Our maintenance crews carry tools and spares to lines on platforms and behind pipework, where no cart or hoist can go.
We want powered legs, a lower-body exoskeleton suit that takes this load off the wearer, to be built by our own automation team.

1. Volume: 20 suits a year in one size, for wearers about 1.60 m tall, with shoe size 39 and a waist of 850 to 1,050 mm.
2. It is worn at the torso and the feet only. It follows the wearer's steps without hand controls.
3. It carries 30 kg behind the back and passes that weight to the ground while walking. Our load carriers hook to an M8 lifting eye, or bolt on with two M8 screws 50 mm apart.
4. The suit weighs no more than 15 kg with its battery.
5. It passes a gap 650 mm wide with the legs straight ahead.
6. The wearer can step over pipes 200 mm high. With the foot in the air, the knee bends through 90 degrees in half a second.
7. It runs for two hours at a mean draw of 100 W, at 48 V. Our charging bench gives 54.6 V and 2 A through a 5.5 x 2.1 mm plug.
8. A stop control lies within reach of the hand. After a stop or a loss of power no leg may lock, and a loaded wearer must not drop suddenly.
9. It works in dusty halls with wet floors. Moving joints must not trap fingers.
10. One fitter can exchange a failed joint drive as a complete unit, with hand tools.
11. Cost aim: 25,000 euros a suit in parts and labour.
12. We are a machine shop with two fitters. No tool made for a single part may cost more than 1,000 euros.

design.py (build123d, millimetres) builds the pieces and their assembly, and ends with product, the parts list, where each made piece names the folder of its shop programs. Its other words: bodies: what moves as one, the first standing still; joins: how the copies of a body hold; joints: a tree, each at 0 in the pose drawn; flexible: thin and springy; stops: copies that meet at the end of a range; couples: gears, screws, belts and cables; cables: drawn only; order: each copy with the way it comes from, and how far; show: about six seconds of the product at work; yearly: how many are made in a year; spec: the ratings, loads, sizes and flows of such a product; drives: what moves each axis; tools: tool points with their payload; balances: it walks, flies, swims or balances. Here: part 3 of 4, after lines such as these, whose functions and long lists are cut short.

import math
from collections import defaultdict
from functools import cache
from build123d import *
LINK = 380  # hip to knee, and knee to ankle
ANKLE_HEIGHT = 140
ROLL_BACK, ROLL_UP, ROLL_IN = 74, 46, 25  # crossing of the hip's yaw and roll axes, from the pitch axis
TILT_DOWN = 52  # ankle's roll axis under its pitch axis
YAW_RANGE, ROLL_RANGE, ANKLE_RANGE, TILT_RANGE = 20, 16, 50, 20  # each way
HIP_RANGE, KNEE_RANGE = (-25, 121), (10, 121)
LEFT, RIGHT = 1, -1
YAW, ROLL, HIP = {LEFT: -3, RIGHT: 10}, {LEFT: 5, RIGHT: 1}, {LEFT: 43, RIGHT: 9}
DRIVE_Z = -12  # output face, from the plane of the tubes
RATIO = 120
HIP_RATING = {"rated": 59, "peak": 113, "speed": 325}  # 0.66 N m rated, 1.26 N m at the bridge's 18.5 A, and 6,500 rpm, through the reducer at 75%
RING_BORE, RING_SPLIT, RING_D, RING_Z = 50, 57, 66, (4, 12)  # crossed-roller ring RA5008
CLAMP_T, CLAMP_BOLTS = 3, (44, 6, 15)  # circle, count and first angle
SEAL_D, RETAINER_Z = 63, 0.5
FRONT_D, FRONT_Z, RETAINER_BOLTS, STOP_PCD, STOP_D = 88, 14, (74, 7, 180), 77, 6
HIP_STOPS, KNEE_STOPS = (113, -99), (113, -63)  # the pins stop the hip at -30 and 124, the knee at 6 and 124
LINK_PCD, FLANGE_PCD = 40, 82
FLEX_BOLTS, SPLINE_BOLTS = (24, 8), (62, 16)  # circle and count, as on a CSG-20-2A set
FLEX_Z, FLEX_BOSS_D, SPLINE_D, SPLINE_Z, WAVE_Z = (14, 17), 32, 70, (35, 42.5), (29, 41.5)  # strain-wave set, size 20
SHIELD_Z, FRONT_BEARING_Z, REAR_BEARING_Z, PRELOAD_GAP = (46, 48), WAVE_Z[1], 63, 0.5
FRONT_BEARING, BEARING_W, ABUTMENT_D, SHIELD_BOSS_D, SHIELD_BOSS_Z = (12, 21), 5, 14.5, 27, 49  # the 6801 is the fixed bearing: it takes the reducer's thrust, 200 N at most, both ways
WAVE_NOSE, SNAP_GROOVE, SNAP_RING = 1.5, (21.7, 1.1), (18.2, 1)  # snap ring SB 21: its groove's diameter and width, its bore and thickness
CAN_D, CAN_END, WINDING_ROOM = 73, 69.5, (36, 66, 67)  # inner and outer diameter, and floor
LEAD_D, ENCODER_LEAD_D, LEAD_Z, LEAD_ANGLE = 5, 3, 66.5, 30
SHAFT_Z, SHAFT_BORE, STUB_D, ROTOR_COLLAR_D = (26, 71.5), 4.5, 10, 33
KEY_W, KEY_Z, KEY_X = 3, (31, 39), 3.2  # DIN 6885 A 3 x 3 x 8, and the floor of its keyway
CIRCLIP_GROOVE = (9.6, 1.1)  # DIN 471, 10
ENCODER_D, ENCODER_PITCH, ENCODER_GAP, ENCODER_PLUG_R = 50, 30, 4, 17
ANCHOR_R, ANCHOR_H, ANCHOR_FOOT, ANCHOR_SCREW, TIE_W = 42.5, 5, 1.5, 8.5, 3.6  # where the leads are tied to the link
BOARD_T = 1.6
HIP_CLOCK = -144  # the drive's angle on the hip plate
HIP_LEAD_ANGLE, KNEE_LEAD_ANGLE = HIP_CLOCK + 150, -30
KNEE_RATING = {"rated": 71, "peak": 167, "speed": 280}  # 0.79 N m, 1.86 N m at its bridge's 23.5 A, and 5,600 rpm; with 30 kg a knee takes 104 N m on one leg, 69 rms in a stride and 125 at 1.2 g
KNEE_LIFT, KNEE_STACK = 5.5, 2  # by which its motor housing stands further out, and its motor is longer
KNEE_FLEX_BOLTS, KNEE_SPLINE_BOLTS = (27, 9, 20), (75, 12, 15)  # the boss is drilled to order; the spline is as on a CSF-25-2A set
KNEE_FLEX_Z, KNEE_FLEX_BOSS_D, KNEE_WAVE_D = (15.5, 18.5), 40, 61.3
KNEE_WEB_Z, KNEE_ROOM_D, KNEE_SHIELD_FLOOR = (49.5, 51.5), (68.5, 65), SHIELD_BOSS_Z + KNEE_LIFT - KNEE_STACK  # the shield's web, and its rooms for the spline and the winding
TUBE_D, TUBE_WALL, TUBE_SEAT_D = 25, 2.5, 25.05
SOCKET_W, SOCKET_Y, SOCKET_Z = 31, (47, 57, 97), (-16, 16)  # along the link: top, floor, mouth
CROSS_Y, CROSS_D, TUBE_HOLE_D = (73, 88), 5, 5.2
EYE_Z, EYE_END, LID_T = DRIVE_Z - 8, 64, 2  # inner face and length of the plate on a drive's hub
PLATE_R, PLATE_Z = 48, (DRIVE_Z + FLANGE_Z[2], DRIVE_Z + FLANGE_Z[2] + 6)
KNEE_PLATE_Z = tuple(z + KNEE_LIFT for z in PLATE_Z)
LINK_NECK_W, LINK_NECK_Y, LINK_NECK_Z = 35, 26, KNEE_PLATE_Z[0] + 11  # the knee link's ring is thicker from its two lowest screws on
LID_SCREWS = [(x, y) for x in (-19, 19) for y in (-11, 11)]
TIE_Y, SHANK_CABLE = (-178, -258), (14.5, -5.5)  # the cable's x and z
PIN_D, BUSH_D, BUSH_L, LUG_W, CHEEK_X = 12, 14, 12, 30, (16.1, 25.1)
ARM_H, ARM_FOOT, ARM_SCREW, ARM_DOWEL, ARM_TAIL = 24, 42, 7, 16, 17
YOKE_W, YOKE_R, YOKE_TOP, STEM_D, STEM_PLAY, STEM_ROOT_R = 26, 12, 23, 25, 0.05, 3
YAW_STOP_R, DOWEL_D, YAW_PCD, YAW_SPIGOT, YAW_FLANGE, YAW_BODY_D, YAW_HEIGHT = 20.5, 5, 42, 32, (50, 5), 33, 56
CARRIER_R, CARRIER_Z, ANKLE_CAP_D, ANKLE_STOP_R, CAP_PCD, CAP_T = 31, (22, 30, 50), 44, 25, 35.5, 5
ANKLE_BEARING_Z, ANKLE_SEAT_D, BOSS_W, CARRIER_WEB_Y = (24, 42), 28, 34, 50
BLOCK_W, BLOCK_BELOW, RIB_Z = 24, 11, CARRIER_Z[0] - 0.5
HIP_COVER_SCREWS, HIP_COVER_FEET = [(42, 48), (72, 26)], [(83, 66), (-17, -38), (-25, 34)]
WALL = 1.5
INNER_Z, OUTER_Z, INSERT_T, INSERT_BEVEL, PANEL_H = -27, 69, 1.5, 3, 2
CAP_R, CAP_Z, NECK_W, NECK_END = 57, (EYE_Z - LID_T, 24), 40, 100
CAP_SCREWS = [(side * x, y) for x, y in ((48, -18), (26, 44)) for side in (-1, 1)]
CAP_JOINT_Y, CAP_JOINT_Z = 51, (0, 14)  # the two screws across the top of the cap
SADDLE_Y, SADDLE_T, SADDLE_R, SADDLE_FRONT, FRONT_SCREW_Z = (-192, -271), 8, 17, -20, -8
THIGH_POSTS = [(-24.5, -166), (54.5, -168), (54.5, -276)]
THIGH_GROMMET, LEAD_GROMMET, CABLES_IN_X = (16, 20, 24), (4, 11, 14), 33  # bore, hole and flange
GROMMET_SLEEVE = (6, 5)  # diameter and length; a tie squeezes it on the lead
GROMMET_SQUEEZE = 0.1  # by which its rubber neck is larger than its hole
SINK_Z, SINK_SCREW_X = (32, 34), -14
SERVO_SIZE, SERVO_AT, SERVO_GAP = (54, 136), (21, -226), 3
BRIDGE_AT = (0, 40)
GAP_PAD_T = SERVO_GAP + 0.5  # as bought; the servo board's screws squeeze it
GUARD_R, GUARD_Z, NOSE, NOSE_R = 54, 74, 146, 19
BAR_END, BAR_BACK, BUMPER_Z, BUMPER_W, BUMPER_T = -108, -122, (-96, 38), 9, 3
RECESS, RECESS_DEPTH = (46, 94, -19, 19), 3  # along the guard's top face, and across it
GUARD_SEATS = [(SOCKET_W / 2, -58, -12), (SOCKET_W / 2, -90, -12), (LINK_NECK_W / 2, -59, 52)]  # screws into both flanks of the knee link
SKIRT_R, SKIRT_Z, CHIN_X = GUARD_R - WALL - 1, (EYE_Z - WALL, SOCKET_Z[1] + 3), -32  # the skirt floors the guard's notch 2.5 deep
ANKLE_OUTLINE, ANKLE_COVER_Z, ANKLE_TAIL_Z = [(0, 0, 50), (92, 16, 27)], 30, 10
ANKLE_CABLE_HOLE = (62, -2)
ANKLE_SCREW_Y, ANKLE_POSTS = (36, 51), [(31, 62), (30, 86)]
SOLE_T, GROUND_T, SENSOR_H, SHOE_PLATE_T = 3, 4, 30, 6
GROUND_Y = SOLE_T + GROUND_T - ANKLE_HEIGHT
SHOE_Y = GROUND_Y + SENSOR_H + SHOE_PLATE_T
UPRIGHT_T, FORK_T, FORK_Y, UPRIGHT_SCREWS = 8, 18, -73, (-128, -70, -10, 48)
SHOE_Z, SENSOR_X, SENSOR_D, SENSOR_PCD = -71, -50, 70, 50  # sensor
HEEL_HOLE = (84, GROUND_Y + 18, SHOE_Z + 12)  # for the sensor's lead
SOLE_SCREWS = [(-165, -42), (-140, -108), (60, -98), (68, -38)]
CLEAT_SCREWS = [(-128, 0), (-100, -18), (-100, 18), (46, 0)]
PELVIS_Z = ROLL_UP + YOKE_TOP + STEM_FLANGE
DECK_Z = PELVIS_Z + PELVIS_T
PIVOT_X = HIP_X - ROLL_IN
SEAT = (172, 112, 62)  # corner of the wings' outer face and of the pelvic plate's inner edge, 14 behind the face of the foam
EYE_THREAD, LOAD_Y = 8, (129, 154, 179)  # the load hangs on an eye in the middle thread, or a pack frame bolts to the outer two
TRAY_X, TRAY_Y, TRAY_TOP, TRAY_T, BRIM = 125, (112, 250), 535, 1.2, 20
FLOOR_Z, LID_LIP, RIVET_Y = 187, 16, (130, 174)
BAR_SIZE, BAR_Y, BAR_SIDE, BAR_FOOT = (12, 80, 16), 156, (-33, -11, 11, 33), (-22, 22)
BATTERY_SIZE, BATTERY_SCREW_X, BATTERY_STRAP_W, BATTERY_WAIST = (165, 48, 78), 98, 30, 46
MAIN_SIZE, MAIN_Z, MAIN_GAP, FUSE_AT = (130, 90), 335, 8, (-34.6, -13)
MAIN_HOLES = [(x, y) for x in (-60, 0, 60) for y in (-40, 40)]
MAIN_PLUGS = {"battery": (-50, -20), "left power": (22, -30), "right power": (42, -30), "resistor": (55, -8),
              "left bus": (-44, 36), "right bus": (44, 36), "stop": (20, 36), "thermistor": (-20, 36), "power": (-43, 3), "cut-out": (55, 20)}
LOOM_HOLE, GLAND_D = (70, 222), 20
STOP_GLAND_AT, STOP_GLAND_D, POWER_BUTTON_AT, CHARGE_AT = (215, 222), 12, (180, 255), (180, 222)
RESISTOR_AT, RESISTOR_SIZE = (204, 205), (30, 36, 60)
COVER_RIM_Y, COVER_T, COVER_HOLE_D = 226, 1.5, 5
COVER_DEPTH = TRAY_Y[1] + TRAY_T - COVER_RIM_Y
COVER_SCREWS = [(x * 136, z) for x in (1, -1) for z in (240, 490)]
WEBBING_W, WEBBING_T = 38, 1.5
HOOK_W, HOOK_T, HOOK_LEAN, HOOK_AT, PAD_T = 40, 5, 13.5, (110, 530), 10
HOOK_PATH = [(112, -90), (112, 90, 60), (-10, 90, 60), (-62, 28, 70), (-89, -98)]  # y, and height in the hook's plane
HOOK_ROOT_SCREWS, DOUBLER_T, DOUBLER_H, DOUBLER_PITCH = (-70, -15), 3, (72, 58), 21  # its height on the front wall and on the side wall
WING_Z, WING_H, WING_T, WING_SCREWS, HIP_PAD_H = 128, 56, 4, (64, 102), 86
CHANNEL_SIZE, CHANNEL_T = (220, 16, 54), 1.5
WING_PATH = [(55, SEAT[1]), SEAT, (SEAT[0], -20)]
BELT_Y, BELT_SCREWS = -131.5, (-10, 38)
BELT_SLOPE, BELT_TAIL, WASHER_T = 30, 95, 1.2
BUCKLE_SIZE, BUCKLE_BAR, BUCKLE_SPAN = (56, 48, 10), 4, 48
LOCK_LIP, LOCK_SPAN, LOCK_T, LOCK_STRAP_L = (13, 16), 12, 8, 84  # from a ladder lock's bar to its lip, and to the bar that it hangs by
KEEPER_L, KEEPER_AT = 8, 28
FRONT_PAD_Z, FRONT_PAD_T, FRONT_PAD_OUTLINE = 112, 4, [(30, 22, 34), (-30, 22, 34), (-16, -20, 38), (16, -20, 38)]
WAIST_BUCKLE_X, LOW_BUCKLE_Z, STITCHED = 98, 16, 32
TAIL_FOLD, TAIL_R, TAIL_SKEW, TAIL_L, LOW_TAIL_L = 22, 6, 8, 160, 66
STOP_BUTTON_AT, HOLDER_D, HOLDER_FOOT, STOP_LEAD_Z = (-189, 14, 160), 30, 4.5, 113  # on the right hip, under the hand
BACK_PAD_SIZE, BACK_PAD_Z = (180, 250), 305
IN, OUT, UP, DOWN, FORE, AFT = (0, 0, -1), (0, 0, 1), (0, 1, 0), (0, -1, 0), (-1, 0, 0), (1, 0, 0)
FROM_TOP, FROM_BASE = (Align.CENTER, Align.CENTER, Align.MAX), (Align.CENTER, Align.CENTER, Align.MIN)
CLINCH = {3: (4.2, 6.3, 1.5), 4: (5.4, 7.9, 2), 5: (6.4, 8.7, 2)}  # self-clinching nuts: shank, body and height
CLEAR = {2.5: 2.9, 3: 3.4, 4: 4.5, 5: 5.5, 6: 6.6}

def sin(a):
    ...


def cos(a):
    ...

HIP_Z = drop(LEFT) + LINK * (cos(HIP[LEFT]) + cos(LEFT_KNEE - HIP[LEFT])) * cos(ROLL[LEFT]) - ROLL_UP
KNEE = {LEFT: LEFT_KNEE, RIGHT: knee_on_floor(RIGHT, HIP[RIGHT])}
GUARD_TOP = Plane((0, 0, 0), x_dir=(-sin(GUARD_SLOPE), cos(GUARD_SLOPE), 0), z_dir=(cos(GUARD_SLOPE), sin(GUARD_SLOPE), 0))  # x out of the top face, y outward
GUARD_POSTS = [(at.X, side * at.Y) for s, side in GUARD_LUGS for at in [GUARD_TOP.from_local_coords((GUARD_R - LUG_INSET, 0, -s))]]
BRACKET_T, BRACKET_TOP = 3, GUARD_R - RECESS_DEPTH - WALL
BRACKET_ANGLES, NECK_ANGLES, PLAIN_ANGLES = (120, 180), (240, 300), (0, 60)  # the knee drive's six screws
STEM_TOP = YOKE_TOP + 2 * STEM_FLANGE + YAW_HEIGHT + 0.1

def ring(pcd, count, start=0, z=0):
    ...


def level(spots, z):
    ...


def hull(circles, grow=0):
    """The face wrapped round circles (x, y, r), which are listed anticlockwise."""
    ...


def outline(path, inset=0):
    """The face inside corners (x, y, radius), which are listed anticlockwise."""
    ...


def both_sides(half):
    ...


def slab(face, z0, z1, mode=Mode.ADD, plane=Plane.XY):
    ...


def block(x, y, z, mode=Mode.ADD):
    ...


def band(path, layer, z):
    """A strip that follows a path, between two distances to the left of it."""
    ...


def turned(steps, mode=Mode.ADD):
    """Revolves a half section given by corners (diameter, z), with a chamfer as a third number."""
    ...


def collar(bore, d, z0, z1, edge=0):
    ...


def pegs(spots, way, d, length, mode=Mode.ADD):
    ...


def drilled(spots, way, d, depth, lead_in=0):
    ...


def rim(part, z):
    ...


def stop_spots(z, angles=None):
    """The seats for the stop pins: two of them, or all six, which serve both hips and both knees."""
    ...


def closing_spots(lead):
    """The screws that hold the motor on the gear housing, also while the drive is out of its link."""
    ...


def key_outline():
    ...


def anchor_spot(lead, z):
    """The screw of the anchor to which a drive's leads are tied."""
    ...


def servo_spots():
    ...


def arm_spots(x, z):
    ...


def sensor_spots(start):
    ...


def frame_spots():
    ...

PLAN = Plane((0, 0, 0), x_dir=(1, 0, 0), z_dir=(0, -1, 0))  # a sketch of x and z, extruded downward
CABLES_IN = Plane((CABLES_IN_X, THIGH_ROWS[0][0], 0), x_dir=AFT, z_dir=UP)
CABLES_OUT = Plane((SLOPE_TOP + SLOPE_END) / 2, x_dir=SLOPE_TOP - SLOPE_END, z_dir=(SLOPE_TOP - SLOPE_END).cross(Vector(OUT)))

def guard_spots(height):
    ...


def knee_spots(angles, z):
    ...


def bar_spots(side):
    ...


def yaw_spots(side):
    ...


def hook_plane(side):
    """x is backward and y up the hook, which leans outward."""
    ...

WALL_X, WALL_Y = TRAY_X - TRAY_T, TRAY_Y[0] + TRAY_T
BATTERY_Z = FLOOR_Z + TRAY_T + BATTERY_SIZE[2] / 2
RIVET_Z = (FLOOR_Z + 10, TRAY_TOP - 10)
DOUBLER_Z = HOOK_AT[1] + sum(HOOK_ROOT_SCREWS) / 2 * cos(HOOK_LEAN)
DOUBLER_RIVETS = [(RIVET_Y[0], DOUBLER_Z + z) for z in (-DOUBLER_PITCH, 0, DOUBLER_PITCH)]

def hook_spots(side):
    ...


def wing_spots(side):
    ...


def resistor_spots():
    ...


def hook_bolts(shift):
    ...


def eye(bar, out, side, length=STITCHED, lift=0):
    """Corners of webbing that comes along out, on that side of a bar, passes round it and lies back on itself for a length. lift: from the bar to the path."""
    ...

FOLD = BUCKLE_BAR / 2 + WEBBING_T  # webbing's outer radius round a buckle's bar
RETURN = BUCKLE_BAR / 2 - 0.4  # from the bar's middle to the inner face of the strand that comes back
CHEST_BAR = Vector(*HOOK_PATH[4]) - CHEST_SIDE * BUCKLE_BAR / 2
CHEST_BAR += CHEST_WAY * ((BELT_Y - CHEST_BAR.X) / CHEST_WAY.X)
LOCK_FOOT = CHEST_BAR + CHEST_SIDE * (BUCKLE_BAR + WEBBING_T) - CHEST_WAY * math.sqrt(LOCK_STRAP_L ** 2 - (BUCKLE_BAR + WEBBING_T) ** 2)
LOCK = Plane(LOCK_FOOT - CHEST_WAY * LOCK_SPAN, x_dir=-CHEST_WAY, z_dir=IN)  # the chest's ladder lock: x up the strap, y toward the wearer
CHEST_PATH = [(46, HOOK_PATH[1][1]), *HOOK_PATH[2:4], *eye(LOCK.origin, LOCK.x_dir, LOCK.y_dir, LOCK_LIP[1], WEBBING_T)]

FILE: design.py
def tail_arch(side, angle):
    """A section of the tail where it has turned through an angle: x along the fold's axis, y through the webbing."""
    skew, radius = side * TAIL_SKEW, TAIL_R + WEBBING_T / 2
    ahead, axis = Vector(cos(skew), 0, sin(skew)), Vector(-sin(skew), 0, cos(skew))
    spoke = ahead * sin(angle) + Vector(UP) * cos(angle)
    middle = Vector(TAIL_FOLD, RETURN - WEBBING_T - TAIL_R) + spoke * radius - axis * (radius * math.radians(angle) * sin(skew) / cos(skew))
    return Location(LOCK) * Location(Plane(middle, x_dir=axis, z_dir=axis.cross(spoke)))


def tail_end(side):
    return tail_arch(side, 180) * Rot(0, side * TAIL_SKEW, 0) * Pos(0, 0, -TAIL_L)


def make_chest_strap(side):
    """One length of webbing: over the hook, round the ladder lock's bar, back under its lip, and down as the tail that is pulled to tighten it."""
    square, askew = (Wire.make_rect(width, WEBBING_T) for width in (WEBBING_W, WEBBING_W / cos(TAIL_SKEW)))
    lip = Location(LOCK) * Location(Plane((LOCK_LIP[1], RETURN - WEBBING_T / 2), x_dir=OUT, z_dir=FORE))
    arch = [tail_arch(side, angle) * askew for angle in range(0, 181, 15)]
    with BuildPart() as strap:
        band(CHEST_PATH, (-WEBBING_T, 0), (-WEBBING_W / 2, WEBBING_W / 2))
        for sections in ([lip * square, arch[0]], arch, [arch[-1], tail_end(side) * square]):
            add(Solid.make_loft(sections))
        for spot, way in hook_bolts(0):
            drilled([spot], -way, 5.2, WEBBING_T)
    return strap.part


def make_left_chest_strap():
    return make_chest_strap(LEFT)


def make_right_chest_strap():
    return make_chest_strap(RIGHT)


def wing_holes(shift):
    return [((x, TRAY_Y[0] - shift, z - WING_Z), DOWN) for x, _, z in wing_spots(LEFT)] + [((WING_PATH[2][0] - shift, y, 0), FORE) for y in BELT_SCREWS]


def make_hip_wing():
    with BuildPart() as wing:
        band(WING_PATH, (-WING_T, 0), (-WING_H / 2, WING_H / 2))
        fillet(wing.edges().filter_by(Axis.X).group_by(Axis.Y)[0], 15)
        for spot, way in wing_holes(0):
            drilled([spot], way, CLINCH[5][0], WING_T)
    return wing.part


def make_hip_pad():
    with BuildPart() as pad:
        band(WING_PATH, (-WING_T - PAD_T, -WING_T), (-HIP_PAD_H / 2, HIP_PAD_H / 2))
    return pad.part


BELT_WAY, BELT_X = Vector(cos(BELT_SLOPE), sin(BELT_SLOPE)), SEAT[0] + WEBBING_T
BELT_BAR = Vector(WAIST_BUCKLE_X - BUCKLE_SPAN / 2, BELT_Y) + BELT_WAY * BUCKLE_SPAN
BELT_LOCK = Plane(BELT_BAR, x_dir=BELT_WAY, z_dir=OUT)  # the waist buckle's ladder lock; the two tails set the girth from 800 to 1,100
BELT_BEND = BELT_BAR.Y + ((BELT_X - BELT_BAR.X) * sin(BELT_SLOPE) + BUCKLE_BAR / 2) / cos(BELT_SLOPE)
BELT_PATH = [(BELT_X, BELT_SCREWS[1] + 12), (BELT_X, BELT_BEND, 45), *eye(BELT_BAR, BELT_WAY, BELT_LOCK.y_dir, BELT_TAIL)]


def make_waist_belt():
    with BuildPart() as belt:
        band(BELT_PATH, (-WEBBING_T, 0), (-WEBBING_W / 2, WEBBING_W / 2))
        drilled([(WING_PATH[2][0], y, 0) for y in BELT_SCREWS], AFT, 5.2, WEBBING_T)
    return belt.part


LOOP_PATH, LOW_TAIL_PATH = ([(length, -BUCKLE_BAR / 2), *eye((0, 0), AFT, DOWN)] for length in (STITCHED, LOW_TAIL_L))
LOCK_STRAP_PATH = eye((LOCK_STRAP_L, 0), FORE, DOWN)[::-1] + eye((0, 0), AFT, DOWN)


def make_webbing_loop(path):
    with BuildPart() as loop:
        band(path, (0, WEBBING_T), (-WEBBING_W / 2, WEBBING_W / 2))
    return loop.part


def make_buckle_loop():
    return make_webbing_loop(LOOP_PATH)


def make_hanging_strap():
    return make_webbing_loop(LOW_TAIL_PATH)


def make_lock_strap():
    return make_webbing_loop(LOCK_STRAP_PATH)


def make_buckle():
    """A side-release buckle for 38 mm webbing, closed: x along the strap, z across it."""
    with BuildPart() as buckle:
        length, width, thick = BUCKLE_SIZE
        slab(outline(both_sides([(length / 2, -width / 2, 4), (length / 2, width / 2, 4)])), -thick / 2, thick / 2, plane=PLAN)
        for a in (-1, 1):
            block((a * (BUCKLE_SPAN / 2 - 6), a * length), (-thick, thick), (-WEBBING_W / 2 - 0.1, WEBBING_W / 2 + 0.1), Mode.SUBTRACT)
            pegs([(a * BUCKLE_SPAN / 2, 0, -width / 2 + 1)], OUT, BUCKLE_BAR, width - 2)
            drilled([(-3, -thick, a * (width / 2 + 7))], UP, 24, 2 * thick)
            block((-9, 3), (-2.5, 2.5), (0, a * (width / 2 - 1)))  # release prongs
    return buckle.part


def lock_frame(start, bar):
    """The cheeks and the lip of a ladder lock. The loaded strand pinches the tail against the lip; lifting the lip frees it."""
    half = BUCKLE_SIZE[1] / 2
    slab(outline([(start, -half, 3), (bar + LOCK_LIP[1], -half, 3), (bar + LOCK_LIP[1], -WEBBING_W / 2 - 0.1), (start, -WEBBING_W / 2 - 0.1)]), -LOCK_T / 2, LOCK_T / 2, plane=PLAN)
    block([bar + x for x in LOCK_LIP], (-LOCK_T / 2, RETURN - WEBBING_T), (3 - half, 0))
    mirror(about=Plane.XY)


def make_waist_buckle():
    with BuildPart() as buckle:
        lock_frame(BUCKLE_SPAN / 2 - 6, BUCKLE_SPAN / 2)
        add(make_buckle())
    return buckle.part


def make_ladder_lock():
    with BuildPart() as lock:
        lock_frame(-LOCK_SPAN - BUCKLE_BAR, 0)
        pegs([(x, 0, -WEBBING_W / 2 - 1) for x in (-LOCK_SPAN, 0)], OUT, BUCKLE_BAR, WEBBING_W + 2)
    return lock.part


def make_keeper():
    """A loop for two layers of webbing, which run along x."""
    with BuildPart() as keeper:
        opening = both_sides([(WEBBING_W / 2, RETURN - WEBBING_T), (WEBBING_W / 2, FOLD)])
        slab(outline(opening, -WEBBING_T), -KEEPER_L / 2, KEEPER_L / 2, plane=Plane.ZY)
        fillet(keeper.edges().filter_by(Axis.X), WEBBING_T)
        slab(outline(opening), -KEEPER_L, KEEPER_L, Mode.SUBTRACT, Plane.ZY)
    return keeper.part


STOP_LUG = (-BELT_X - HOLDER_FOOT - 4, BELT_SCREWS[1] - 2, STOP_LEAD_Z)


def make_stop_holder():
    """A hood for the stop button, open below, on a foot under the belt's two screws. The lead is tied ahead of its lug."""
    with BuildPart() as holder:
        (x, y, top), bottom, end = STOP_BUTTON_AT, WING_Z - WEBBING_W / 2, STOP_LUG[1] + 3
        block((-BELT_X - HOLDER_FOOT, -BELT_X), (BELT_SCREWS[0] - 8, BELT_SCREWS[1] + 8), (bottom, bottom + WEBBING_W))
        block((x, -BELT_X), (y - HOLDER_D / 2 + 2, y + HOLDER_D / 2 - 2), (bottom, bottom + WEBBING_W))
        block((STOP_LUG[0] - 5, -BELT_X), (STOP_LUG[1], end), (bottom, STOP_LEAD_Z + 5))
        pegs([STOP_BUTTON_AT], IN, HOLDER_D, top - bottom)
        chamfer(rim(holder.part, top), 1)
        drilled([STOP_BUTTON_AT], IN, 16.2, 3)
        drilled([(x, y, top - 3)], IN, HOLDER_D - 5, top - bottom)
        block((x, x + 9), (y, y + HOLDER_D / 2 + 1), (bottom, STOP_LEAD_Z + 6), Mode.SUBTRACT)
        slab(hull([(STOP_LUG[0], z, LEAD_GROMMET[0] / 2) for z in (bottom - 2, STOP_LEAD_Z)]), -end, -STOP_LUG[1], Mode.SUBTRACT, PLAN)
        drilled([(-BELT_X, at, WING_Z) for at in BELT_SCREWS], FORE, CLEAR[5], HOLDER_FOOT)
    return holder.part


def make_front_pad():
    with BuildPart() as pad:
        slab(hull(FRONT_PAD_OUTLINE), 0, FRONT_PAD_T)
    return pad.part


def make_back_pad():
    with BuildPart() as pad:
        with BuildSketch():
            RectangleRounded(*BACK_PAD_SIZE, 30)
        extrude(amount=2 * PAD_T)
    return pad.part


def make_strap_tip():
    """The webbing runs up z from its end."""
    with BuildPart() as tip:
        with Locations((0, 0, -0.6)):
            Box(WEBBING_W + 1.2, WEBBING_T + 1.2, 12, align=FROM_BASE)
        Box(WEBBING_W, WEBBING_T, 12, align=FROM_BASE, mode=Mode.SUBTRACT)
    return tip.part


# ======== Standard parts

def hexagon(across):
    return Face(Wire.make_polygon(ring(across / cos(30), 6)))


def hex_socket(across, top, depth):
    slab(hexagon(across), top - depth, top, Mode.SUBTRACT)


def make_screw(kind, d, length):
    with BuildPart() as screw:
        tip = [(0, -length), (d, -length, 0.12 * d)]
        if kind == "ISO4762":
            head = {3: 5.5, 4: 7, 5: 8.5, 6: 10}[d]
            turned([*tip, (d, 0), (head, 0), (head, d, 0.1 * d), (0, d)])
            hex_socket({3: 2.5, 4: 3, 5: 4, 6: 5}[d], d, 0.55 * d)
        elif kind == "ISO7380":
            head, high = {2.5: 4.7, 3: 5.7, 4: 7.6, 5: 9.5, 6: 10.5}[d], 0.55 * d
            turned([*tip, (d, 0), (head, 0), (head, 0.15 * high), (0.9 * head, 0.4 * high), (0.7 * head, 0.75 * high), (0.45 * head, high), (0, high)])
            hex_socket({2.5: 1.5, 3: 2, 4: 2.5, 5: 3, 6: 4}[d], high, 0.7 * high)
        elif kind == "ISO10642":
            turned([*tip, (d, -0.62 * d), (2.24 * d, 0), (0, 0)])
            hex_socket({3: 2, 4: 2.5, 5: 3, 6: 4}[d], 0, 0.44 * d)
        else:
            turned([(0, -length), (0.2 * d, -length), (d, 0.8 * d - length), (d, 0), (5.5, 0), (5.5, 1.4), (3.6, 2.4), (0, 2.4)])
            block((-1.5, 1.5), (-0.4, 0.4), (1, 2.4), Mode.SUBTRACT)
            block((-0.4, 0.4), (-1.5, 1.5), (1, 2.4), Mode.SUBTRACT)
    return screw.part


def make_e_clip():
    with BuildPart() as clip:
        collar(9, 18.5, 0, 1.1)
        slab(outline([(0, -3.8), (4, -3.8), (12, -6), (12, 6), (4, 3.8), (0, 3.8)]), 0, 1.1, Mode.SUBTRACT)
    return clip.part


def make_key():
    with BuildPart() as key:
        slab(key_outline(), KEY_X, KEY_X + KEY_W, plane=Plane.YZ)
    return key.part


def make_circlip():
    with BuildPart() as clip:
        collar(CIRCLIP_GROOVE[0], 13, -1, 0)
        lugs = [(-6.6, y, 0) for y in (-2.2, 2.2)]
        pegs(lugs, IN, 3.2, 1)
        drilled(lugs, IN, 1.5, 1)
        block((-9, 0), (-0.5, 0.5), (-1, 0), Mode.SUBTRACT)
    return clip.part


def make_snap_ring():
    with BuildPart() as clip:
        bore, thick = SNAP_RING
        collar(bore, SNAP_GROOVE[0], 0, thick)
        block((0, bore), (-2, 2), (0, thick), Mode.SUBTRACT)
    return clip.part


def make_load_eye():
    with BuildPart() as bolt:
        turned([(0, -13), (EYE_THREAD, -13, 1), (EYE_THREAD, 0), (20, 0), (20, 6, 2), (0, 6)])
        with Locations((0, 0, 18.5)):
            Torus(14, 4, rotation=(0, 90, 0))
    return bolt.part


def make_rivet(grip):
    with BuildPart() as rivet:
        turned([(0, -grip - 2.4), (4, -grip - 1.8), (7, -grip), (4, -grip), (4, 0), (7, 0), (4, 1.8), (0, 2.4)])
    return rivet.part


def make_clinch_nut(d):
    with BuildPart() as nut:
        shank, body, high = CLINCH[d]
        turned([(d, -0.9), (shank, -0.9), (shank, 0), (body, 0), (body, high), (d, high)])
    return nut.part


def make_o_ring():
    with BuildPart() as seal:
        Torus((SPLINE_D + 1) / 2, 0.5)
    return seal.part


def make_gap_pad():
    with BuildPart() as pad:
        Box(16, 40, GAP_PAD_T, align=FROM_BASE)
    return pad.part


def make_bundle_tie(d):
    """Drawn tight round the cables behind a grommet, so that a pull doesn't reach their plugs."""
    with BuildPart() as tie:
        collar(d, d + 2.2, -TIE_W, 0)
        block((-2.5, 2.5), (d / 2 + 0.7, d / 2 + 4.7), (-4.5, 0))
    return tie.part


def make_tie_anchor():
    """x is across the leads."""
    with BuildPart() as anchor:
        slab(outline([(-LEAD_D / 2, -4.5), (ANCHOR_SCREW + 4, -4.5, 4), (ANCHOR_SCREW + 4, 4.5, 4), (-LEAD_D / 2, 4.5)]), 0, ANCHOR_FOOT)
        block((-LEAD_D / 2, LEAD_D / 2), (-4.5, 4.5), (0, ANCHOR_H))
        block((-LEAD_D, LEAD_D), (-2, 2), (ANCHOR_FOOT, 2 * ANCHOR_FOOT), Mode.SUBTRACT)
        drilled([(ANCHOR_SCREW, 0, 0)], OUT, CLEAR[3], ANCHOR_FOOT)
    return anchor.part


def make_anchor_tie():
    """Through the anchor and round the motor's lead, with the encoder's lead on top."""
    with BuildPart() as tie:
        loop = both_sides([(LEAD_D / 2, 2 * ANCHOR_FOOT), (LEAD_D / 2, ANCHOR_H + LEAD_D + ENCODER_LEAD_D, 2)])
        slab(outline(loop, -1), -TIE_W / 2, TIE_W / 2, plane=Plane.XZ)
        block((-LEAD_D / 2 - 4, -LEAD_D / 2), (-2.5, 2.5), (ANCHOR_H, ANCHOR_H + LEAD_D))
        slab(outline(loop), -TIE_W, TIE_W, Mode.SUBTRACT, Plane.XZ)
    return tie.part

def make_grommet(bore, hole, flange):
    with BuildPart() as grommet:
        turned([(bore, -WALL - 2), (flange, -WALL - 2, 1), (flange, -WALL), (hole, -WALL), (hole, 0), (flange, 0), (flange, 2, 1), (bore, 2)])
    return grommet.part


def make_lead_grommet():
    bore, hole, flange = LEAD_GROMMET
    with BuildPart() as grommet:
        add(make_grommet(bore, hole + GROMMET_SQUEEZE, flange))
        collar(bore, GROMMET_SLEEVE[0], -WALL - 2 - GROMMET_SLEEVE[1], -WALL - 2)
    return grommet.part


def make_cable_tie():
    with BuildPart() as tie:
        circles = [(0, 0, TUBE_D / 2), (*SHANK_CABLE, 3)]
        slab(hull(circles, 1), -1.8, 1.8)
        block((-3, 3), (TUBE_D / 2, TUBE_D / 2 + 4), (-2.5, 2.5))
        slab(hull(circles), -3, 3, Mode.SUBTRACT)
    return tie.part


# ======== Fitting together
# Every screw in a metal thread is set with medium threadlocker, which also seals the hub's through holes.

PLACES, BODIES, JOINS = defaultdict(list), defaultdict(list), []
HAND = {LEFT: "left", RIGHT: "right"}


class Bench:
    """Places copies on one link, and notes the step in which each goes in. Spots and ways are given as for the left side."""

    def __init__(self, frame, body, side=LEFT, steps=None):
        self.frame, self.body, self.side, self.steps = frame, body, side, [] if steps is None else steps
        self.flip = Rot(0, 90 - 90 * side, 0)  # turns a flat piece over for the right side

    def aside(self):
        return Bench(self.frame, self.body, self.side)

    def own(self, spot):
        x, y, z = spot
        return Vector(self.side * x, y, z)

    def point(self, spot):
        return [round(v, 4) for v in (self.frame * Pos(self.own(spot))).position]

    def way(self, way):
        return [round(v, 6) for v in (Location((0, 0, 0), self.frame.orientation) * Pos(self.own(way).normalized())).position]

    def at(self, spot, way=OUT):
        """Stands a round piece at a spot, with its z along the way."""
        return Location(Plane(self.own(spot), z_dir=self.own(way)))

    def lay(self, piece, place=Location(), body=None):
        PLACES[piece].append(self.frame * place)
        name = f"{piece}-{len(PLACES[piece])}"
        BODIES[body or self.body].append(name)
        return name

    def step(self, names, way, travel):
        self.steps.append({"put": names, "from": self.way(way), "travel": travel} if self.steps else {"put": names})
        return names

    def fit(self, piece, place=Location(), way=OUT, travel=100, body=None, joins=()):
        name = self.step([self.lay(piece, place, body)], way, travel)[0]
        JOINS.extend([name, other, how] for other, how in joins)
        return name

    def each(self, piece, spots, way, travel=30, body=None, joins=()):
        """Round pieces that come in from that way, with their z toward it."""
        names = self.step([self.lay(piece, self.at(spot, way), body) for spot in spots], way, travel)
        JOINS.extend([name, other, how] for name in names for other, how in joins)
        return names

    def screws(self, piece, spots, way, body=None):
        return self.each(piece, spots, way, float(piece.rpartition("x")[2]) + 2, body)

    def bearing(self, name, place, way, inner_body):
        return self.step([self.lay(f"{name} outer", place), self.lay(f"{name} inner", place, inner_body)], way, 60)

    def thread(self, piece, place, joins=()):
        name = self.lay(piece, place)
        self.steps.append({"put": [name], "in_place": "threaded"})
        JOINS.extend([name, other, how] for other, how in joins)
        return name

    def mount(self, name, other, way, travel):
        self.steps.append({"group": name, "steps": other.steps})
        self.steps.append({"put": [f"@{name}"], "from": self.way(way), "travel": travel})

    def through(self, spot, way=None):
        return [self.body, self.point(spot)] + ([self.way(way)] if way else [])


JOINTS, STOPS, COUPLES, DRIVES, CABLES = [], [], [], [], []


def hinge(name, on, moves, bench, spot, way, span=None, **more):
    """The way is the left leg's; the right leg's turns as in a mirror."""
    axis = [bench.side * v for v in bench.way(way)]
    JOINTS.append({"name": name, "type": "hinge", "on": on, "moves": moves, "at": bench.point(spot), "axis": axis, **({"range": span} if span else {}), **more})


def free_joint(name, on, moves, bench, spot, way, reach, posed, stop):
    span = [round(-reach - posed, 2), round(reach - posed, 2)]
    hinge(name, on, moves, bench, spot, way, span, holds_by="load", lifted=True)
    STOPS.extend({"joint": name, "at": end, "between": stop} for end in span)


def fit_encoder(bench, place):
    """An encoder board on two spacers, its chips toward the magnets."""
    top = Bench(bench.frame * place, bench.body, LEFT, bench.steps)
    top.each("Encoder spacer", ring(ENCODER_PITCH, 2, 90), OUT)
    top.fit("Encoder board", Pos(0, 0, ENCODER_GAP + BOARD_T) * Rot(180, 0, 0))
    top.screws("Button screw M2.5x10", ring(ENCODER_PITCH, 2, 90, ENCODER_GAP + BOARD_T), OUT)


def fit_drive(joint, link, output, clock, lead, stops):
    """A drive whose housing rides on the link, and whose hub turns the output. clock, lead and stops: the angles of its housing, its motor lead and its stop pins."""
    side, rotor, knee = link.side, f"{joint} rotor", "knee" in joint
    own = lambda piece: f"Knee {piece.lower()}" if knee else piece
    lift, stack, flex_z, flex_bolts = (KNEE_LIFT, KNEE_STACK, KNEE_FLEX_Z, KNEE_FLEX_BOLTS) if knee else (0, 0, FLEX_Z, FLEX_BOLTS)
    case = Bench(link.frame * Pos(0, 0, DRIVE_Z) * Rot(0, 0, 90 + side * (clock - 90)), link.body)
    out = Bench(output.frame * Pos(0, 0, DRIVE_Z) * Rot(0, 0, -90), output.body, LEFT, case.steps)
    rear = Bench(case.frame * Pos(0, 0, lift), link.body, LEFT, case.steps)
    housing = case.fit(own("Gear housing"))
    case.each("Stop pin", stop_spots(FRONT_Z, [side * a for a in stops]), IN, joins=[(housing, "glue")])
    case.bearing("Crossed roller", Location(), IN, out.body)
    retainer = case.fit("Bearing retainer", way=IN)
    case.screws("Sunk screw M3x10", ring(*RETAINER_BOLTS, RETAINER_Z), IN)
    case.fit("Output seal", way=IN, joins=[(retainer, "press")])
    hub = out.fit(own("Output hub"), way=IN)
    out.each("Dowel 4x12", [(LINK_PCD / 2, 0, 6)], IN, joins=[(hub, "press")])
    out.fit("Clamp disc")
    out.screws("Sunk screw M3x10", ring(*CLAMP_BOLTS, RING_Z[1] + CLAMP_T), OUT)
    flexspline = out.fit(own("Flexspline"))
    out.screws("Cap screw M5x12", ring(*flex_bolts, z=flex_z[1]), OUT)
    case.fit(own("Circular spline"))
    if not knee:
        case.screws("Cap screw M3x12", ring(*SPLINE_BOLTS, z=SPLINE_Z[1]), OUT)
        case.fit("O-ring", Pos(0, 0, SHIELD_Z[0] - 0.4))
    rod = out.fit(own("Encoder rod"), joins=[(hub, "glue")])
    out.fit("Output magnet", Pos(0, 0, SHAFT_Z[1] + lift - 2), joins=[(rod, "glue")])

    spindle = Bench(rear.frame * Pos(0, 0, -stack), link.body)
    shaft = spindle.fit(own("Rotor shaft"), body=rotor)
    magnets = spindle.fit(own("Motor rotor"), body=rotor, joins=[(shaft, "glue")])
    spindle.bearing("Bearing 6800", Pos(0, 0, REAR_BEARING_Z + stack), OUT, rotor)
    front = spindle.aside()
    shield = front.fit(own("Bearing shield"), Pos(0, 0, stack - lift))
    front.bearing("Bearing 6801", Pos(0, 0, FRONT_BEARING_Z), OUT, rotor)
    front.fit("Snap ring", Pos(0, 0, FRONT_BEARING_Z + BEARING_W), OUT, 10, joins=[(shield, "snap")])
    spindle.mount(f"{joint} fixed bearing", front, IN, 60)
    spindle.fit("Key", way=AFT, travel=10, body=rotor)
    wave = spindle.fit(own("Wave generator"), way=IN, body=rotor)
    spindle.fit("Circlip", Pos(0, 0, WAVE_Z[0]), IN, 10, rotor, [(shaft, "snap")])
    case.mount(f"{joint} spindle", spindle, OUT, 100)
    if knee:
        case.screws("Sunk screw M4x20", ring(*KNEE_SPLINE_BOLTS, KNEE_SHIELD_FLOOR), OUT)

    rear.fit("Wave washer", Pos(0, 0, REAR_BEARING_Z + BEARING_W))
    turn = side * (lead - clock)
    motor = rear.aside()
    can = motor.fit("Motor housing", Rot(0, 0, turn - LEAD_ANGLE))
    stator = motor.fit(own("Motor stator"), Pos(0, 0, -stack), IN, joins=[(can, "glue")])
    case.mount(f"{joint} motor", motor, OUT, 60)
    rear.screws("Sunk screw M3x10", closing_spots(turn), OUT)
    rear.fit("Rotor magnet", body=rotor, joins=[(shaft, "glue")])
    fit_encoder(rear, Pos(0, 0, CAN_END) * Rot(0, 0, turn))
    link.mount(f"{joint} drive", case, IN, 110)
    along, across = (link.own((cos(a), sin(a), 0)) for a in (lead, lead + 90))
    place = Location(Plane(along * ANCHOR_R + Vector(0, 0, PLATE_Z[1] + lift), x_dir=across, z_dir=OUT))
    anchor = link.fit("Tie anchor", place, travel=30)
    link.screws("Button screw M3x6", [anchor_spot(lead, PLATE_Z[1] + lift + ANCHOR_FOOT)], OUT)
    link.thread("Anchor tie", place, [(anchor, "tie")])

    hinge(rotor, link.body, rotor, link, (0, 0, 0), OUT if knee else IN)
    COUPLES.append({"follows": rotor, "drive": joint, "ratio": RATIO if knee else -RATIO, "between": [wave, flexspline], "unit": True})
    DRIVES.append({"joint": joint, "by": [stator, magnets], **(KNEE_RATING if knee else HIP_RATING), "brake": False})


def fit_socket(bench, piece, place, y, way):
    """A link end on its tube: bonded, with two spring pins across. y is its joint."""
    end = bench.fit(piece, place, (0, -way, 0), 60, joins=[(bench.tube, "glue")])
    bench.each("Spring pin", [(0, y + way * c, SOCKET_Z[1]) for c in CROSS_Y], IN, 40, joins=[(end, "press")])
    return end


def fit_bushes(bench, x, y, z, seat):
    for a in (-1, 1):
        bench.fit("Roll bush", bench.at((x + a * LUG_W / 2, y, z), (-a, 0, 0)), (a, 0, 0), 20, joins=[(seat, "press")])


def fit_roll_pin(bench, x, y, z, body):
    bench.fit("Roll pin", bench.at((x + CHEEK_X[1], y, z), FORE), AFT, 60, body)
    bench.fit("E-clip", Location(Plane(bench.own((x - CHEEK_X[1] - 0.12, y, z)), x_dir=OUT, z_dir=bench.own(FORE))), IN, 20, body)


def fit_relief(bench, cover, spot, way):
    """A split grommet on the force sensor's lead, and a tie round its sleeve; the way is out of the cover."""
    grommet = bench.each("Lead grommet", [spot], way, 12, joins=[(cover, "press")])[0]
    bench.thread("Lead tie", bench.at(Vector(spot) - Vector(way) * (WALL + 2), way), [(grommet, "tie")])


def fit_thigh(thigh):
    thigh.tube = thigh.fit("Leg tube", Location(PLAN))
    for y, way in zip(SADDLE_Y, (UP, DOWN)):
        thigh.fit("Saddle", Location(PLAN.offset(-y)) * thigh.flip, way, 160, joins=[(thigh.tube, "glue")])
    fit_socket(thigh, "Thigh end", Location(), 0, -1)
    fit_socket(thigh, "Thigh end", Pos(0, -LINK) * Rot(0, 0, 180), -LINK, 1)
    servo, under = thigh.aside(), SINK_Z[0] - SERVO_GAP
    plate = servo.fit("Heat spreader", Pos(0, 0, sum(SINK_Z) / 2) * thigh.flip)
    for a in (-1, 1):
        servo.fit("Gap pad", Pos(thigh.own((SERVO_AT[0] + BRIDGE_AT[0], SERVO_AT[1] + a * BRIDGE_AT[1], SINK_Z[0] - GAP_PAD_T))), IN, joins=[(plate, "glue")])
    servo.each("Standoff M3x5", level(servo_spots(), SINK_Z[1]), IN, joins=[(plate, "press")])
    servo.fit("Servo board", Pos(thigh.own((*SERVO_AT, under))) * Rot(0, 0, 90 - 90 * thigh.side) * Rot(180, 0, 0), IN)
    servo.screws("Button screw M3x6", level(servo_spots(), under - BOARD_T), IN)
    thigh.mount(f"{thigh.body} servo", servo, OUT, 60)
    thigh.screws("Button screw M4x8", [(SINK_SCREW_X, y, SINK_Z[1]) for y in SADDLE_Y], OUT)
    thigh.fit("Hip cap A", way=thigh.own(AFT))
    thigh.fit("Hip cap B", way=thigh.own(FORE))
    for a, z in zip((thigh.side, -thigh.side), CAP_JOINT_Z):
        thigh.each("Tapping screw 2.9x9.5", [(3 * a, CAP_JOINT_Y, z)], (a, 0, 0), 40)


def fit_hip(hip, yoke, thigh, name):
    hip.fit("Hip plate", Pos(0, 0, PLATE_Z[hip.side == RIGHT]) * hip.flip)
    arm = hip.fit("Hip arm", Pos(hip.own((ROLL_BACK, ROLL_UP, -ROLL_IN))) * Location(PLAN), IN)
    hip.each("Dowel 5x12", arm_spots(ARM_DOWEL, PLATE_Z[1] - 12), OUT, joins=[(arm, "press")])
    hip.screws("Button screw M6x16", arm_spots(ARM_SCREW, PLATE_Z[1]), OUT)
    fit_bushes(hip, ROLL_BACK, ROLL_UP, -ROLL_IN, arm)
    fit_drive(f"{name} hip", hip, thigh, HIP_CLOCK, HIP_LEAD_ANGLE, HIP_STOPS)
    hip.screws("Cap screw M4x16", ring(FLANGE_PCD, 6, HIP_CLOCK, PLATE_Z[1]), OUT)
    cover = hip.fit(f"{name.title()} hip cover")
    hip.screws("Tapping screw 2.9x13", level(HIP_COVER_SCREWS, PLATE_Z[0]), IN)
    hip.fit("Hip insert", Pos(0, 0, OUTER_Z - INSERT_T / 2) * hip.flip, joins=[(cover, "glue")])
    yoke.steps = hip.steps
    fork = yoke.fit("Hip yoke", Location(Plane((0, 0, 0), x_dir=yoke.own(AFT), z_dir=UP)), UP)
    fit_roll_pin(yoke, 0, 0, 0, yoke.body)
    stop = yoke.each("Dowel 5x16", [(-YAW_STOP_R, YOKE_TOP - 7, 0)], UP, joins=[(fork, "glue")])[0]
    return arm, fork, stop


def fit_shank(shank, ankle, thigh, name):
    shank.tube = shank.fit("Leg tube", Location(PLAN))
    fit_socket(shank, "Knee link", Location(), 0, -1)
    carrier = fit_socket(shank, "Ankle carrier", Pos(0, -LINK), -LINK, 1)
    fit_drive(f"{name} knee", shank, Bench(thigh.frame * Pos(0, -LINK) * Rot(0, 0, 180), thigh.body), 0, KNEE_LEAD_ANGLE, KNEE_STOPS)
    x_dir = shank.own(GUARD_TOP.x_dir)
    holder = shank.aside()
    bracket = holder.fit(f"{name.title()} guard bracket", Location(Plane((0, 0, 0), x_dir=x_dir, z_dir=x_dir.cross(Vector(OUT)))))
    holder.each("Clinch nut M3", guard_spots(BRACKET_TOP - BRACKET_T), -GUARD_TOP.x_dir, 10, joins=[(bracket, "press")])
    shank.mount(f"{name} guard holder", holder, OUT, 100)
    shank.screws("Cap screw M4x18", knee_spots(BRACKET_ANGLES, KNEE_PLATE_Z[1] + BRACKET_T), OUT)
    shank.screws("Cap screw M4x20", knee_spots(NECK_ANGLES, LINK_NECK_Z), OUT)
    shank.screws("Cap screw M4x16", knee_spots(PLAIN_ANGLES, KNEE_PLATE_Z[1]), OUT)

    low = Bench(shank.frame * Pos(0, -LINK), shank.body, shank.side, shank.steps)
    axle = ankle.aside()
    shaft = axle.fit("Ankle shaft")
    axle.fit("Ankle magnet", Pos(0, 0, CARRIER_Z[2] + CAP_T - 1), joins=[(shaft, "glue")])
    for z in reversed(ANKLE_BEARING_Z):
        axle.step([low.lay("Bearing 6001 outer", Pos(0, 0, z)), low.lay("Bearing 6001 inner", Pos(0, 0, z), ankle.body)], IN, 70)
        if z == ANKLE_BEARING_Z[1]:
            axle.fit("Ankle spacer", way=IN)
    low.mount(f"{name} ankle axle", axle, OUT, 70)
    low.fit("Ankle cap", Pos(0, 0, CARRIER_Z[2]))
    low.screws("Sunk screw M3x10", ring(CAP_PCD, 4, 45, CARRIER_Z[2] + CAP_T), OUT)
    fit_encoder(low, Pos(0, 0, CARRIER_Z[2] + CAP_T) * Rot(0, 0, 90 - 90 * shank.side))
    cross = ankle.aside()
    lug = cross.fit("Ankle block")
    stop = cross.each("Stop pin", [(0, -ANKLE_STOP_R, RIB_Z - 10)], OUT, joins=[(lug, "press")])[0]
    fit_bushes(cross, 0, -TILT_DOWN, 0, lug)
    low.mount(f"{name} ankle block", cross, IN, 60)
    ankle.steps = shank.steps
    ankle.screws("Sunk screw M6x20", [(0, 0, -BLOCK_W / 2)], IN)
    return carrier, lug, stop


def fit_foot(foot, name):
    under, lying = GROUND_Y - GROUND_T, lambda x, y: Location(Plane(foot.own((x, y, SHOE_Z)), x_dir=foot.own(AFT), z_dir=UP))
    upright = foot.fit("Foot upright", foot.flip, DOWN, 80)
    fit_roll_pin(foot, 0, -TILT_DOWN, 0, foot.body)
    inner, outer = ("Foot cover B", "Foot cover A")[::foot.side]
    foot.fit(inner, Rot(0, 180, 0), IN)
    foot.fit(outer)
    plate = foot.fit(f"{name.title()} ground plate", Location(PLAN.offset(-GROUND_Y)), DOWN)
    foot.screws("Sunk screw M4x12", [(x, under, 0) for x in UPRIGHT_SCREWS], DOWN)
    foot.screws("Tapping screw 2.9x13", [(x, under, z) for x, z in frame_spots()], DOWN)
    shell = foot.fit(f"{name.title()} sole shell", way=UP)
    foot.screws("Tapping screw 2.9x13", [(x, under, z) for x, z in SOLE_SCREWS], DOWN)
    fit_relief(foot, shell, HEEL_HOLE, AFT)
    tread = foot.aside()
    tread.fit("Force sensor", lying(SENSOR_X, GROUND_Y))
    tread.fit("Shoe plate", lying(0, SHOE_Y - SHOE_PLATE_T) * Rot(0, 0, -90), UP)
    tread.screws("Sunk screw M4x12", [(x, SHOE_Y, z) for x, z in sensor_spots(45)], UP)
    tread.step([tread.lay(part, lying(0, SHOE_Y)) for part in ("Shoe", "Toe strap", "Middle strap", "Instep strap")], UP, 100)
    tread.screws("Button screw M5x12", [(x, SHOE_Y - SHOE_PLATE_T, SHOE_Z + z) for x, z in CLEAT_SCREWS], DOWN)
    foot.mount(f"{name} tread", tread, UP, 100)
    foot.screws("Sunk screw M4x10", [(x, under, z) for x, z in sensor_spots(45)], DOWN)
    foot.fit("Sole", Location(PLAN.offset(ANKLE_HEIGHT - SOLE_T / 2)) * foot.flip, DOWN, joins=[(plate, "glue")])
    return upright


def fit_covers(thigh, shank, low, name):
    title = name.title()
    thigh.fit("Hip lid", way=IN)
    thigh.screws("Button screw M3x8", level(LID_SCREWS, CAP_Z[0]), IN)
    thigh.screws("Tapping screw 2.9x9.5", level(CAP_SCREWS, CAP_Z[0]), IN)
    thigh.fit(f"{title} thigh lid", way=IN, travel=50)
    thigh.each("Button screw M3x10", [(SADDLE_FRONT - 4, y, FRONT_SCREW_Z) for y in SADDLE_Y], FORE, 40)
    thigh.step([thigh.lay("Thigh grommet", thigh.at(port.origin, port.z_dir)) for port in (CABLES_IN, CABLES_OUT)], OUT, 60)
    for port in (CABLES_IN, CABLES_OUT):
        thigh.thread("Bundle tie", Location(Plane(thigh.own(port.offset(-WALL - 2).origin), x_dir=thigh.own(port.z_dir).cross(Vector(IN)), z_dir=thigh.own(port.z_dir))))
    thigh.fit(f"{title} thigh shell")
    thigh.screws("Tapping screw 2.9x9.5", level(THIGH_POSTS, -3), IN)
    thigh.fit("Knee skirt", Pos(0, -LINK) * Rot(0, 0, 90 - 90 * thigh.side), IN, 50)
    thigh.screws("Button screw M3x6", [(x, y - LINK, SKIRT_Z[0]) for x, y in LID_SCREWS[:2]], IN)
    guard = shank.fit(f"{title} knee guard", way=IN, travel=50)
    cover = shank.fit(f"{title} knee cover")
    for screw, seats in (("Button screw M3x10", GUARD_SEATS[:2]), ("Button screw M3x8", GUARD_SEATS[2:])):
        for a in (-1, 1):
            shank.screws(screw, [(a * NECK_W / 2, y, z) for _, y, z in seats], (a, 0, 0))
    shank.screws("Button screw M3x8", guard_spots(GUARD_R - RECESS_DEPTH), GUARD_TOP.x_dir)
    shank.screws("Tapping screw 2.9x9.5", level(GUARD_POSTS, -3), IN)
    shank.fit("Knee insert", Pos(0, 0, GUARD_Z - INSERT_T / 2) * shank.flip, joins=[(cover, "glue")])
    across = lambda x, thick: Pos(shank.side * (x + thick / 2) - thick / 2, 0, 0) * Location(Plane.YZ)
    shank.fit("Knee bumper", across(0.5 - NOSE - NOSE_R, BUMPER_T), FORE, 20, joins=[(guard, "glue"), (cover, "glue")])
    shank.fit("Shin pad", across(BAR_BACK, PAD_T), AFT, 20, joins=[(guard, "glue")])
    for y in TIE_Y:
        shank.thread("Cable tie", Location(PLAN.offset(-y)) * shank.flip, [(shank.tube, "tie")])
    low.fit(f"{title} ankle lid", way=IN, travel=50)
    low.each("Button screw M3x10", [(-SOCKET_W / 2 - 4, y, FRONT_SCREW_Z) for y in ANKLE_SCREW_Y], FORE, 40)
    cover = low.fit(f"{title} ankle cover")
    low.screws("Tapping screw 2.9x9.5", level(ANKLE_POSTS, -3), IN)
    fit_relief(low, cover, (*ANKLE_CABLE_HOLE, ANKLE_COVER_Z), IN)
    low.fit("Ankle insert", Pos(0, 0, OUTER_Z - INSERT_T / 2) * low.flip, joins=[(cover, "glue")])


def fit_leg(torso, side, pelvis):
    name = HAND[side]
    outward = Location(Plane((0, 0, 0), x_dir=(0, side, 0), z_dir=(side, 0, 0)))
    yoke = Bench(torso.frame * Pos(side * PIVOT_X, ROLL_BACK, ROLL_UP) * Rot(0, 0, side * YAW[side]) * outward, f"{name} yoke", side)
    hip = Bench(yoke.frame * Rot(ROLL[side], 0, 0) * Pos(-side * ROLL_BACK, -ROLL_UP, ROLL_IN), f"{name} hip housing", side)
    thigh = Bench(hip.frame * Rot(0, 0, -side * HIP[side]), f"{name} thigh", side)
    shank = Bench(thigh.frame * Pos(0, -LINK) * Rot(0, 0, side * KNEE[side]), f"{name} shank", side)
    low = Bench(shank.frame * Pos(0, -LINK), shank.body, side)
    ankle = Bench(low.frame * Rot(0, 0, side * (HIP[side] - KNEE[side])), f"{name} ankle block", side)
    foot = Bench(ankle.frame * Pos(0, -TILT_DOWN) * Rot(-ROLL[side], 0, 0) * Pos(0, TILT_DOWN), f"{name} foot", side)

    fit_thigh(thigh)
    arm, fork, yaw_stop = fit_hip(hip, yoke, thigh, name)
    thigh.mount(f"{name} hip unit", hip, OUT, 90)
    thigh.screws("Sunk screw M5x16", ring(LINK_PCD, 6, z=EYE_Z), IN)
    carrier, lug, ankle_stop = fit_shank(shank, ankle, thigh, name)
    thigh.mount(f"{name} shank unit", shank, OUT, 90)
    thigh.screws("Sunk screw M5x16", [(x, y - LINK, z) for x, y, z in ring(LINK_PCD, 6, z=EYE_Z)], IN)
    shank.steps = low.steps = foot.steps = thigh.steps
    upright = fit_foot(foot, name)
    fit_covers(thigh, shank, low, name)
    torso.mount(f"{name} leg", thigh, IN, 80)
    yoke.steps = torso.steps
    yoke.each("Stem cap", [(0, STEM_TOP, 0)], UP)
    yoke.screws("Sunk screw M6x20", [(0, STEM_TOP + 5, 0)], UP)

    free_joint(f"{name} hip yaw", torso.body, yoke.body, yoke, (0, 0, 0), UP, YAW_RANGE, YAW[side], [yaw_stop, pelvis])
    free_joint(f"{name} hip roll", yoke.body, hip.body, yoke, (0, 0, 0), AFT, ROLL_RANGE, ROLL[side], [arm, fork])
    hinge(f"{name} hip", hip.body, thigh.body, hip, (0, 0, 0), IN, [a - HIP[side] for a in HIP_RANGE])
    hinge(f"{name} knee", thigh.body, shank.body, shank, (0, 0, 0), OUT, [round(a - KNEE[side], 2) for a in KNEE_RANGE])
    free_joint(f"{name} ankle", shank.body, ankle.body, ankle, (0, 0, 0), IN, ANKLE_RANGE, KNEE[side] - HIP[side], [ankle_stop, carrier])
    free_joint(f"{name} ankle roll", ankle.body, foot.body, ankle, (0, -TILT_DOWN, 0), FORE, TILT_RANGE, ROLL[side], [lug, upright])
    return hip, thigh, shank, low, foot


def fit_back_frame(torso):
    def padded(strip, holes, pad, place, way):
        """A rolled strip with its nuts, if it has any, and its foam."""
        bench = Bench(torso.frame * place, torso.body)
        name = bench.fit(strip)
        for spot, inward in holes:
            bench.each("Clinch nut M5", [spot], inward, 10, joins=[(name, "press")])
        bench.fit(pad, way=way, travel=60, joins=[(name, "glue")])
        return bench

    back, front, sides = (0, 1, 0), (0, -1, 0), (LEFT, RIGHT)
    pelvis = torso.fit("Pelvic plate", Pos(0, 0, PELVIS_Z))
    torso.each("Load eye", [(0, LOAD_Y[1], PELVIS_Z)], IN)
    for side in sides:
        pivot = side * PIVOT_X, ROLL_BACK
        housing = torso.fit("Yaw housing", Pos(*pivot, PELVIS_Z))
        torso.screws("Cap screw M4x16", level(yaw_spots(side), DECK_Z + YAW_FLANGE[1]), OUT)
        torso.fit("Yaw bush", Pos(*pivot, PELVIS_Z), IN, joins=[(housing, "press")])
        torso.fit("Yaw bush", Pos(*pivot, PELVIS_Z + YAW_HEIGHT) * Rot(180, 0, 0), joins=[(housing, "press")])
        torso.fit("Tray foot", Pos(bar_spots(side)[0][0], BAR_Y, DECK_Z + BAR_SIZE[2] / 2))
        torso.screws("Cap screw M6x25", level(bar_spots(side), PELVIS_Z), IN)

    box = torso.aside()
    tray = box.fit("Tray")
    box.each("Standoff M3x8", [(x, TRAY_Y[0], MAIN_Z + z) for x, z in MAIN_HOLES], back, joins=[(tray, "press")])
    box.each("Clinch nut M4", [(x, TRAY_Y[1], z) for x, z in COVER_SCREWS], front, 10, joins=[(tray, "press")])
    box.fit("Wing doubler", Location(Plane((0, WALL_Y, WING_Z), x_dir=OUT, z_dir=FORE)), back, 150)
    for side in sides:
        box.fit("Hook doubler", Pos(0, 0, DOUBLER_Z) * Rot(0, 90 - 90 * side, 0), back, 150)
        box.each("Doubler rivet", [(side * TRAY_X, y, z) for y, z in DOUBLER_RIVETS], (side, 0, 0))
        hook = padded("Shoulder hook", (), "Shoulder pad", Location(hook_plane(side)), OUT)
        box.mount(f"{HAND[side]} hook", hook, front, 100)
        box.screws("Button screw M5x10", [spot + Vector(back) * DOUBLER_T for spot in hook_spots(side)], back)
        wing = padded("Hip wing", wing_holes(WING_T), "Hip pad", Pos(0, 0, WING_Z) * Rot(0, 90 - 90 * side, 0), (-1, -1, 0))
        box.mount(f"{HAND[side]} wing", wing, front, 100)
        box.screws("Button screw M5x8", [(x, y + CHANNEL_T, z) for x, y, z in wing_spots(side)], back)
    box.fit("Tray floor", Pos(0, 0, FLOOR_Z) * Location(PLAN) * Rot(0, 0, 180), back, 150)
    box.fit("Tray top", Pos(0, 0, TRAY_TOP) * Location(PLAN), joins=[(tray, "glue")])  # bedded in polyurethane sealant, which closes its seams and corners
    for side in sides:
        box.each("Rivet", [(side * TRAY_X, y, z) for y in RIVET_Y for z in RIVET_Z], (side, 0, 0))
    box.fit("Main board", Location(MAIN_PLANE), back, 150)
    box.screws("Button screw M3x6", [MAIN_PLANE.from_local_coords((x, y, BOARD_T)) for x, y in MAIN_HOLES], back)
    box.fit("Battery", Pos(0, WALL_Y + BATTERY_SIZE[1] / 2, BATTERY_Z), back, 150)
    holder = box.aside()
    strap = holder.fit("Battery strap", Pos(0, WALL_Y, BATTERY_Z))
    holder.each("Clinch nut M4", [(side * BATTERY_SCREW_X, WALL_Y + TRAY_T, BATTERY_Z) for side in sides], back, joins=[(strap, "press")])
    box.mount("battery holder", holder, back, 150)
    box.screws("Button screw M4x6", [(side * BATTERY_SCREW_X, TRAY_Y[0], BATTERY_Z) for side in sides], front)
    loom_holes = [(side * LOOM_HOLE[0], LOOM_HOLE[1]) for side in sides]
    box.each("Loom gland", level(loom_holes, FLOOR_Z), IN)
    box.each("Gland nut", level(loom_holes, FLOOR_Z + TRAY_T), OUT)
    box.fit("Brake resistor", Pos(TRAY_X, *RESISTOR_AT), AFT)
    box.screws("Button screw M4x8", resistor_spots(), FORE)
    for piece, spot in (("Stop gland", STOP_GLAND_AT), ("Power button", POWER_BUTTON_AT), ("Charge socket", CHARGE_AT)):
        box.each(piece, [(-TRAY_X, *spot)], FORE, 40)
        box.each(f"{piece} nut", [(-WALL_X, *spot)], AFT, 32)
    box.fit("Back pad", Pos(0, TRAY_Y[0], BACK_PAD_Z) * Location(PLAN), front, 40, joins=[(tray, "glue")])
    torso.mount("back unit", box, OUT, 60)
    for side in sides:
        torso.screws("Button screw M5x12", [(side * TRAY_X, BAR_Y + y, DECK_Z + BAR_SIZE[2] / 2) for y in BAR_SIDE], (side, 0, 0))
    torso.fit("Back cover", Location(Plane((0, COVER_RIM_Y, MAIN_Z), x_dir=FORE, z_dir=back)), back)
    torso.screws("Button screw M4x6", [(x, COVER_RIM_Y + COVER_DEPTH + COVER_T, z) for x, z in COVER_SCREWS], back)
    return pelvis

def fit_harness(torso):
    def buckle(x, z, angle):
        place = Location(Plane((x, BELT_Y, z), x_dir=(cos(angle), 0, sin(angle)), z_dir=(-sin(angle), 0, cos(angle))))
        return torso.fit("Buckle", place, UP, 30), place * Pos(-BUCKLE_SPAN / 2, 0) * Rot(0, 180, 0), place * Pos(BUCKLE_SPAN / 2, 0)

    def bolts(screw, spots, way):
        torso.each("Washer", spots, way)
        torso.screws(screw, [Vector(spot) + Vector(way) * WASHER_T for spot in spots], way)

    pad = torso.fit("Front pad", Pos(0, BELT_Y - FOLD, FRONT_PAD_Z) * Location(PLAN), DOWN)
    name, inner_bar, outer_bar = buckle(0, LOW_BUCKLE_Z, -90)
    torso.thread("Hanging strap", inner_bar, [(pad, "sew"), (name, "tie")])
    torso.thread("Hanging strap", outer_bar, [(name, "tie")])
    for side in (LEFT, RIGHT):
        waist = Pos(0, 0, WING_Z) * Rot(0, 90 - 90 * side, 0)
        bar, along = waist * Location(BELT_LOCK), (side * BELT_WAY.X, BELT_WAY.Y, 0)
        torso.fit("Waist buckle", bar * Pos(-BUCKLE_SPAN / 2, 0), UP, 30)
        torso.thread("Buckle loop", waist * Pos(BELT_BAR - BELT_WAY * BUCKLE_SPAN) * Rot(0, 180, 0), [(pad, "sew")])
        belt = torso.thread("Waist belt", waist)
        torso.thread("Keeper", bar * Pos(KEEPER_AT, 0), [(belt, "sew")])
        torso.fit("Strap tip", bar * Pos(BELT_TAIL, RETURN - WEBBING_T / 2) * Rot(0, -90, 0), along, 15, joins=[(belt, "crimp")])
        if side == LEFT:
            bolts("Button screw M5x10", [(BELT_X, y, WING_Z) for y in BELT_SCREWS], AFT)
        plane = hook_plane(side)
        chest, centre = Location(plane), plane.from_local_coords(CHEST_BAR - Vector(0, BUCKLE_SPAN / 2))
        name, inner_bar, _ = buckle(centre.X, centre.Z, 90 - side * HOOK_LEAN)
        torso.thread("Buckle loop", inner_bar, [(pad, "sew")])
        lock = torso.fit("Ladder lock", chest * Location(LOCK), DOWN, 30)
        torso.thread("Lock strap", chest * Location(Plane(CHEST_BAR, x_dir=LOCK_FOOT - CHEST_BAR, z_dir=IN)), [(name, "tie"), (lock, "tie")])
        strap = torso.thread(f"{HAND[side].title()} chest strap", chest, [(lock, "tie")])
        for spot, way in hook_bolts(-WEBBING_T):
            bolts("Button screw M5x8", [plane.from_local_coords(spot)], plane.origin - plane.from_local_coords(way))
        below_hook = LOCK.to_local_coords(Vector(*HOOK_PATH[-1])).X - KEEPER_L / 2 - 1
        torso.thread("Keeper", chest * Location(LOCK) * Pos(below_hook, 0), [(strap, "sew")])
        tip = chest * tail_end(side)
        torso.fit("Strap tip", tip, -Plane(tip).z_dir, 15, joins=[(strap, "crimp")])
    stop = torso.aside()
    stop.fit("Stop holder")
    stop.each("Stop button", [STOP_BUTTON_AT], OUT, 40)
    stop.each("Stop button nut", [Vector(STOP_BUTTON_AT) - Vector(0, 0, 3)], IN, 55)
    torso.mount("stop unit", stop, FORE, 60)
    torso.screws("Button screw M5x12", [(-BELT_X - HOLDER_FOOT, y, WING_Z) for y in BELT_SCREWS], FORE)
    torso.thread("Stop lead tie", Location(Plane(STOP_LUG, x_dir=IN, z_dir=UP)))


MAIN_PLANE = Plane((0, TRAY_Y[0] + MAIN_GAP, MAIN_Z), x_dir=FORE, z_dir=UP)
TORSO = Bench(Pos(0, 0, HIP_Z), "frame")
PELVIS = fit_back_frame(TORSO)
LEGS = {side: fit_leg(TORSO, side, PELVIS) for side in (LEFT, RIGHT)}
fit_harness(TORSO)


# ======== Wiring

def cable(d, *points):
    CABLES.append({"d": d, "finish": "black rubber", "through": list(points)})


def main_plug(name, height=10):
    return TORSO.through(MAIN_PLANE.from_local_coords((*MAIN_PLUGS[name], BOARD_T + height)), UP)
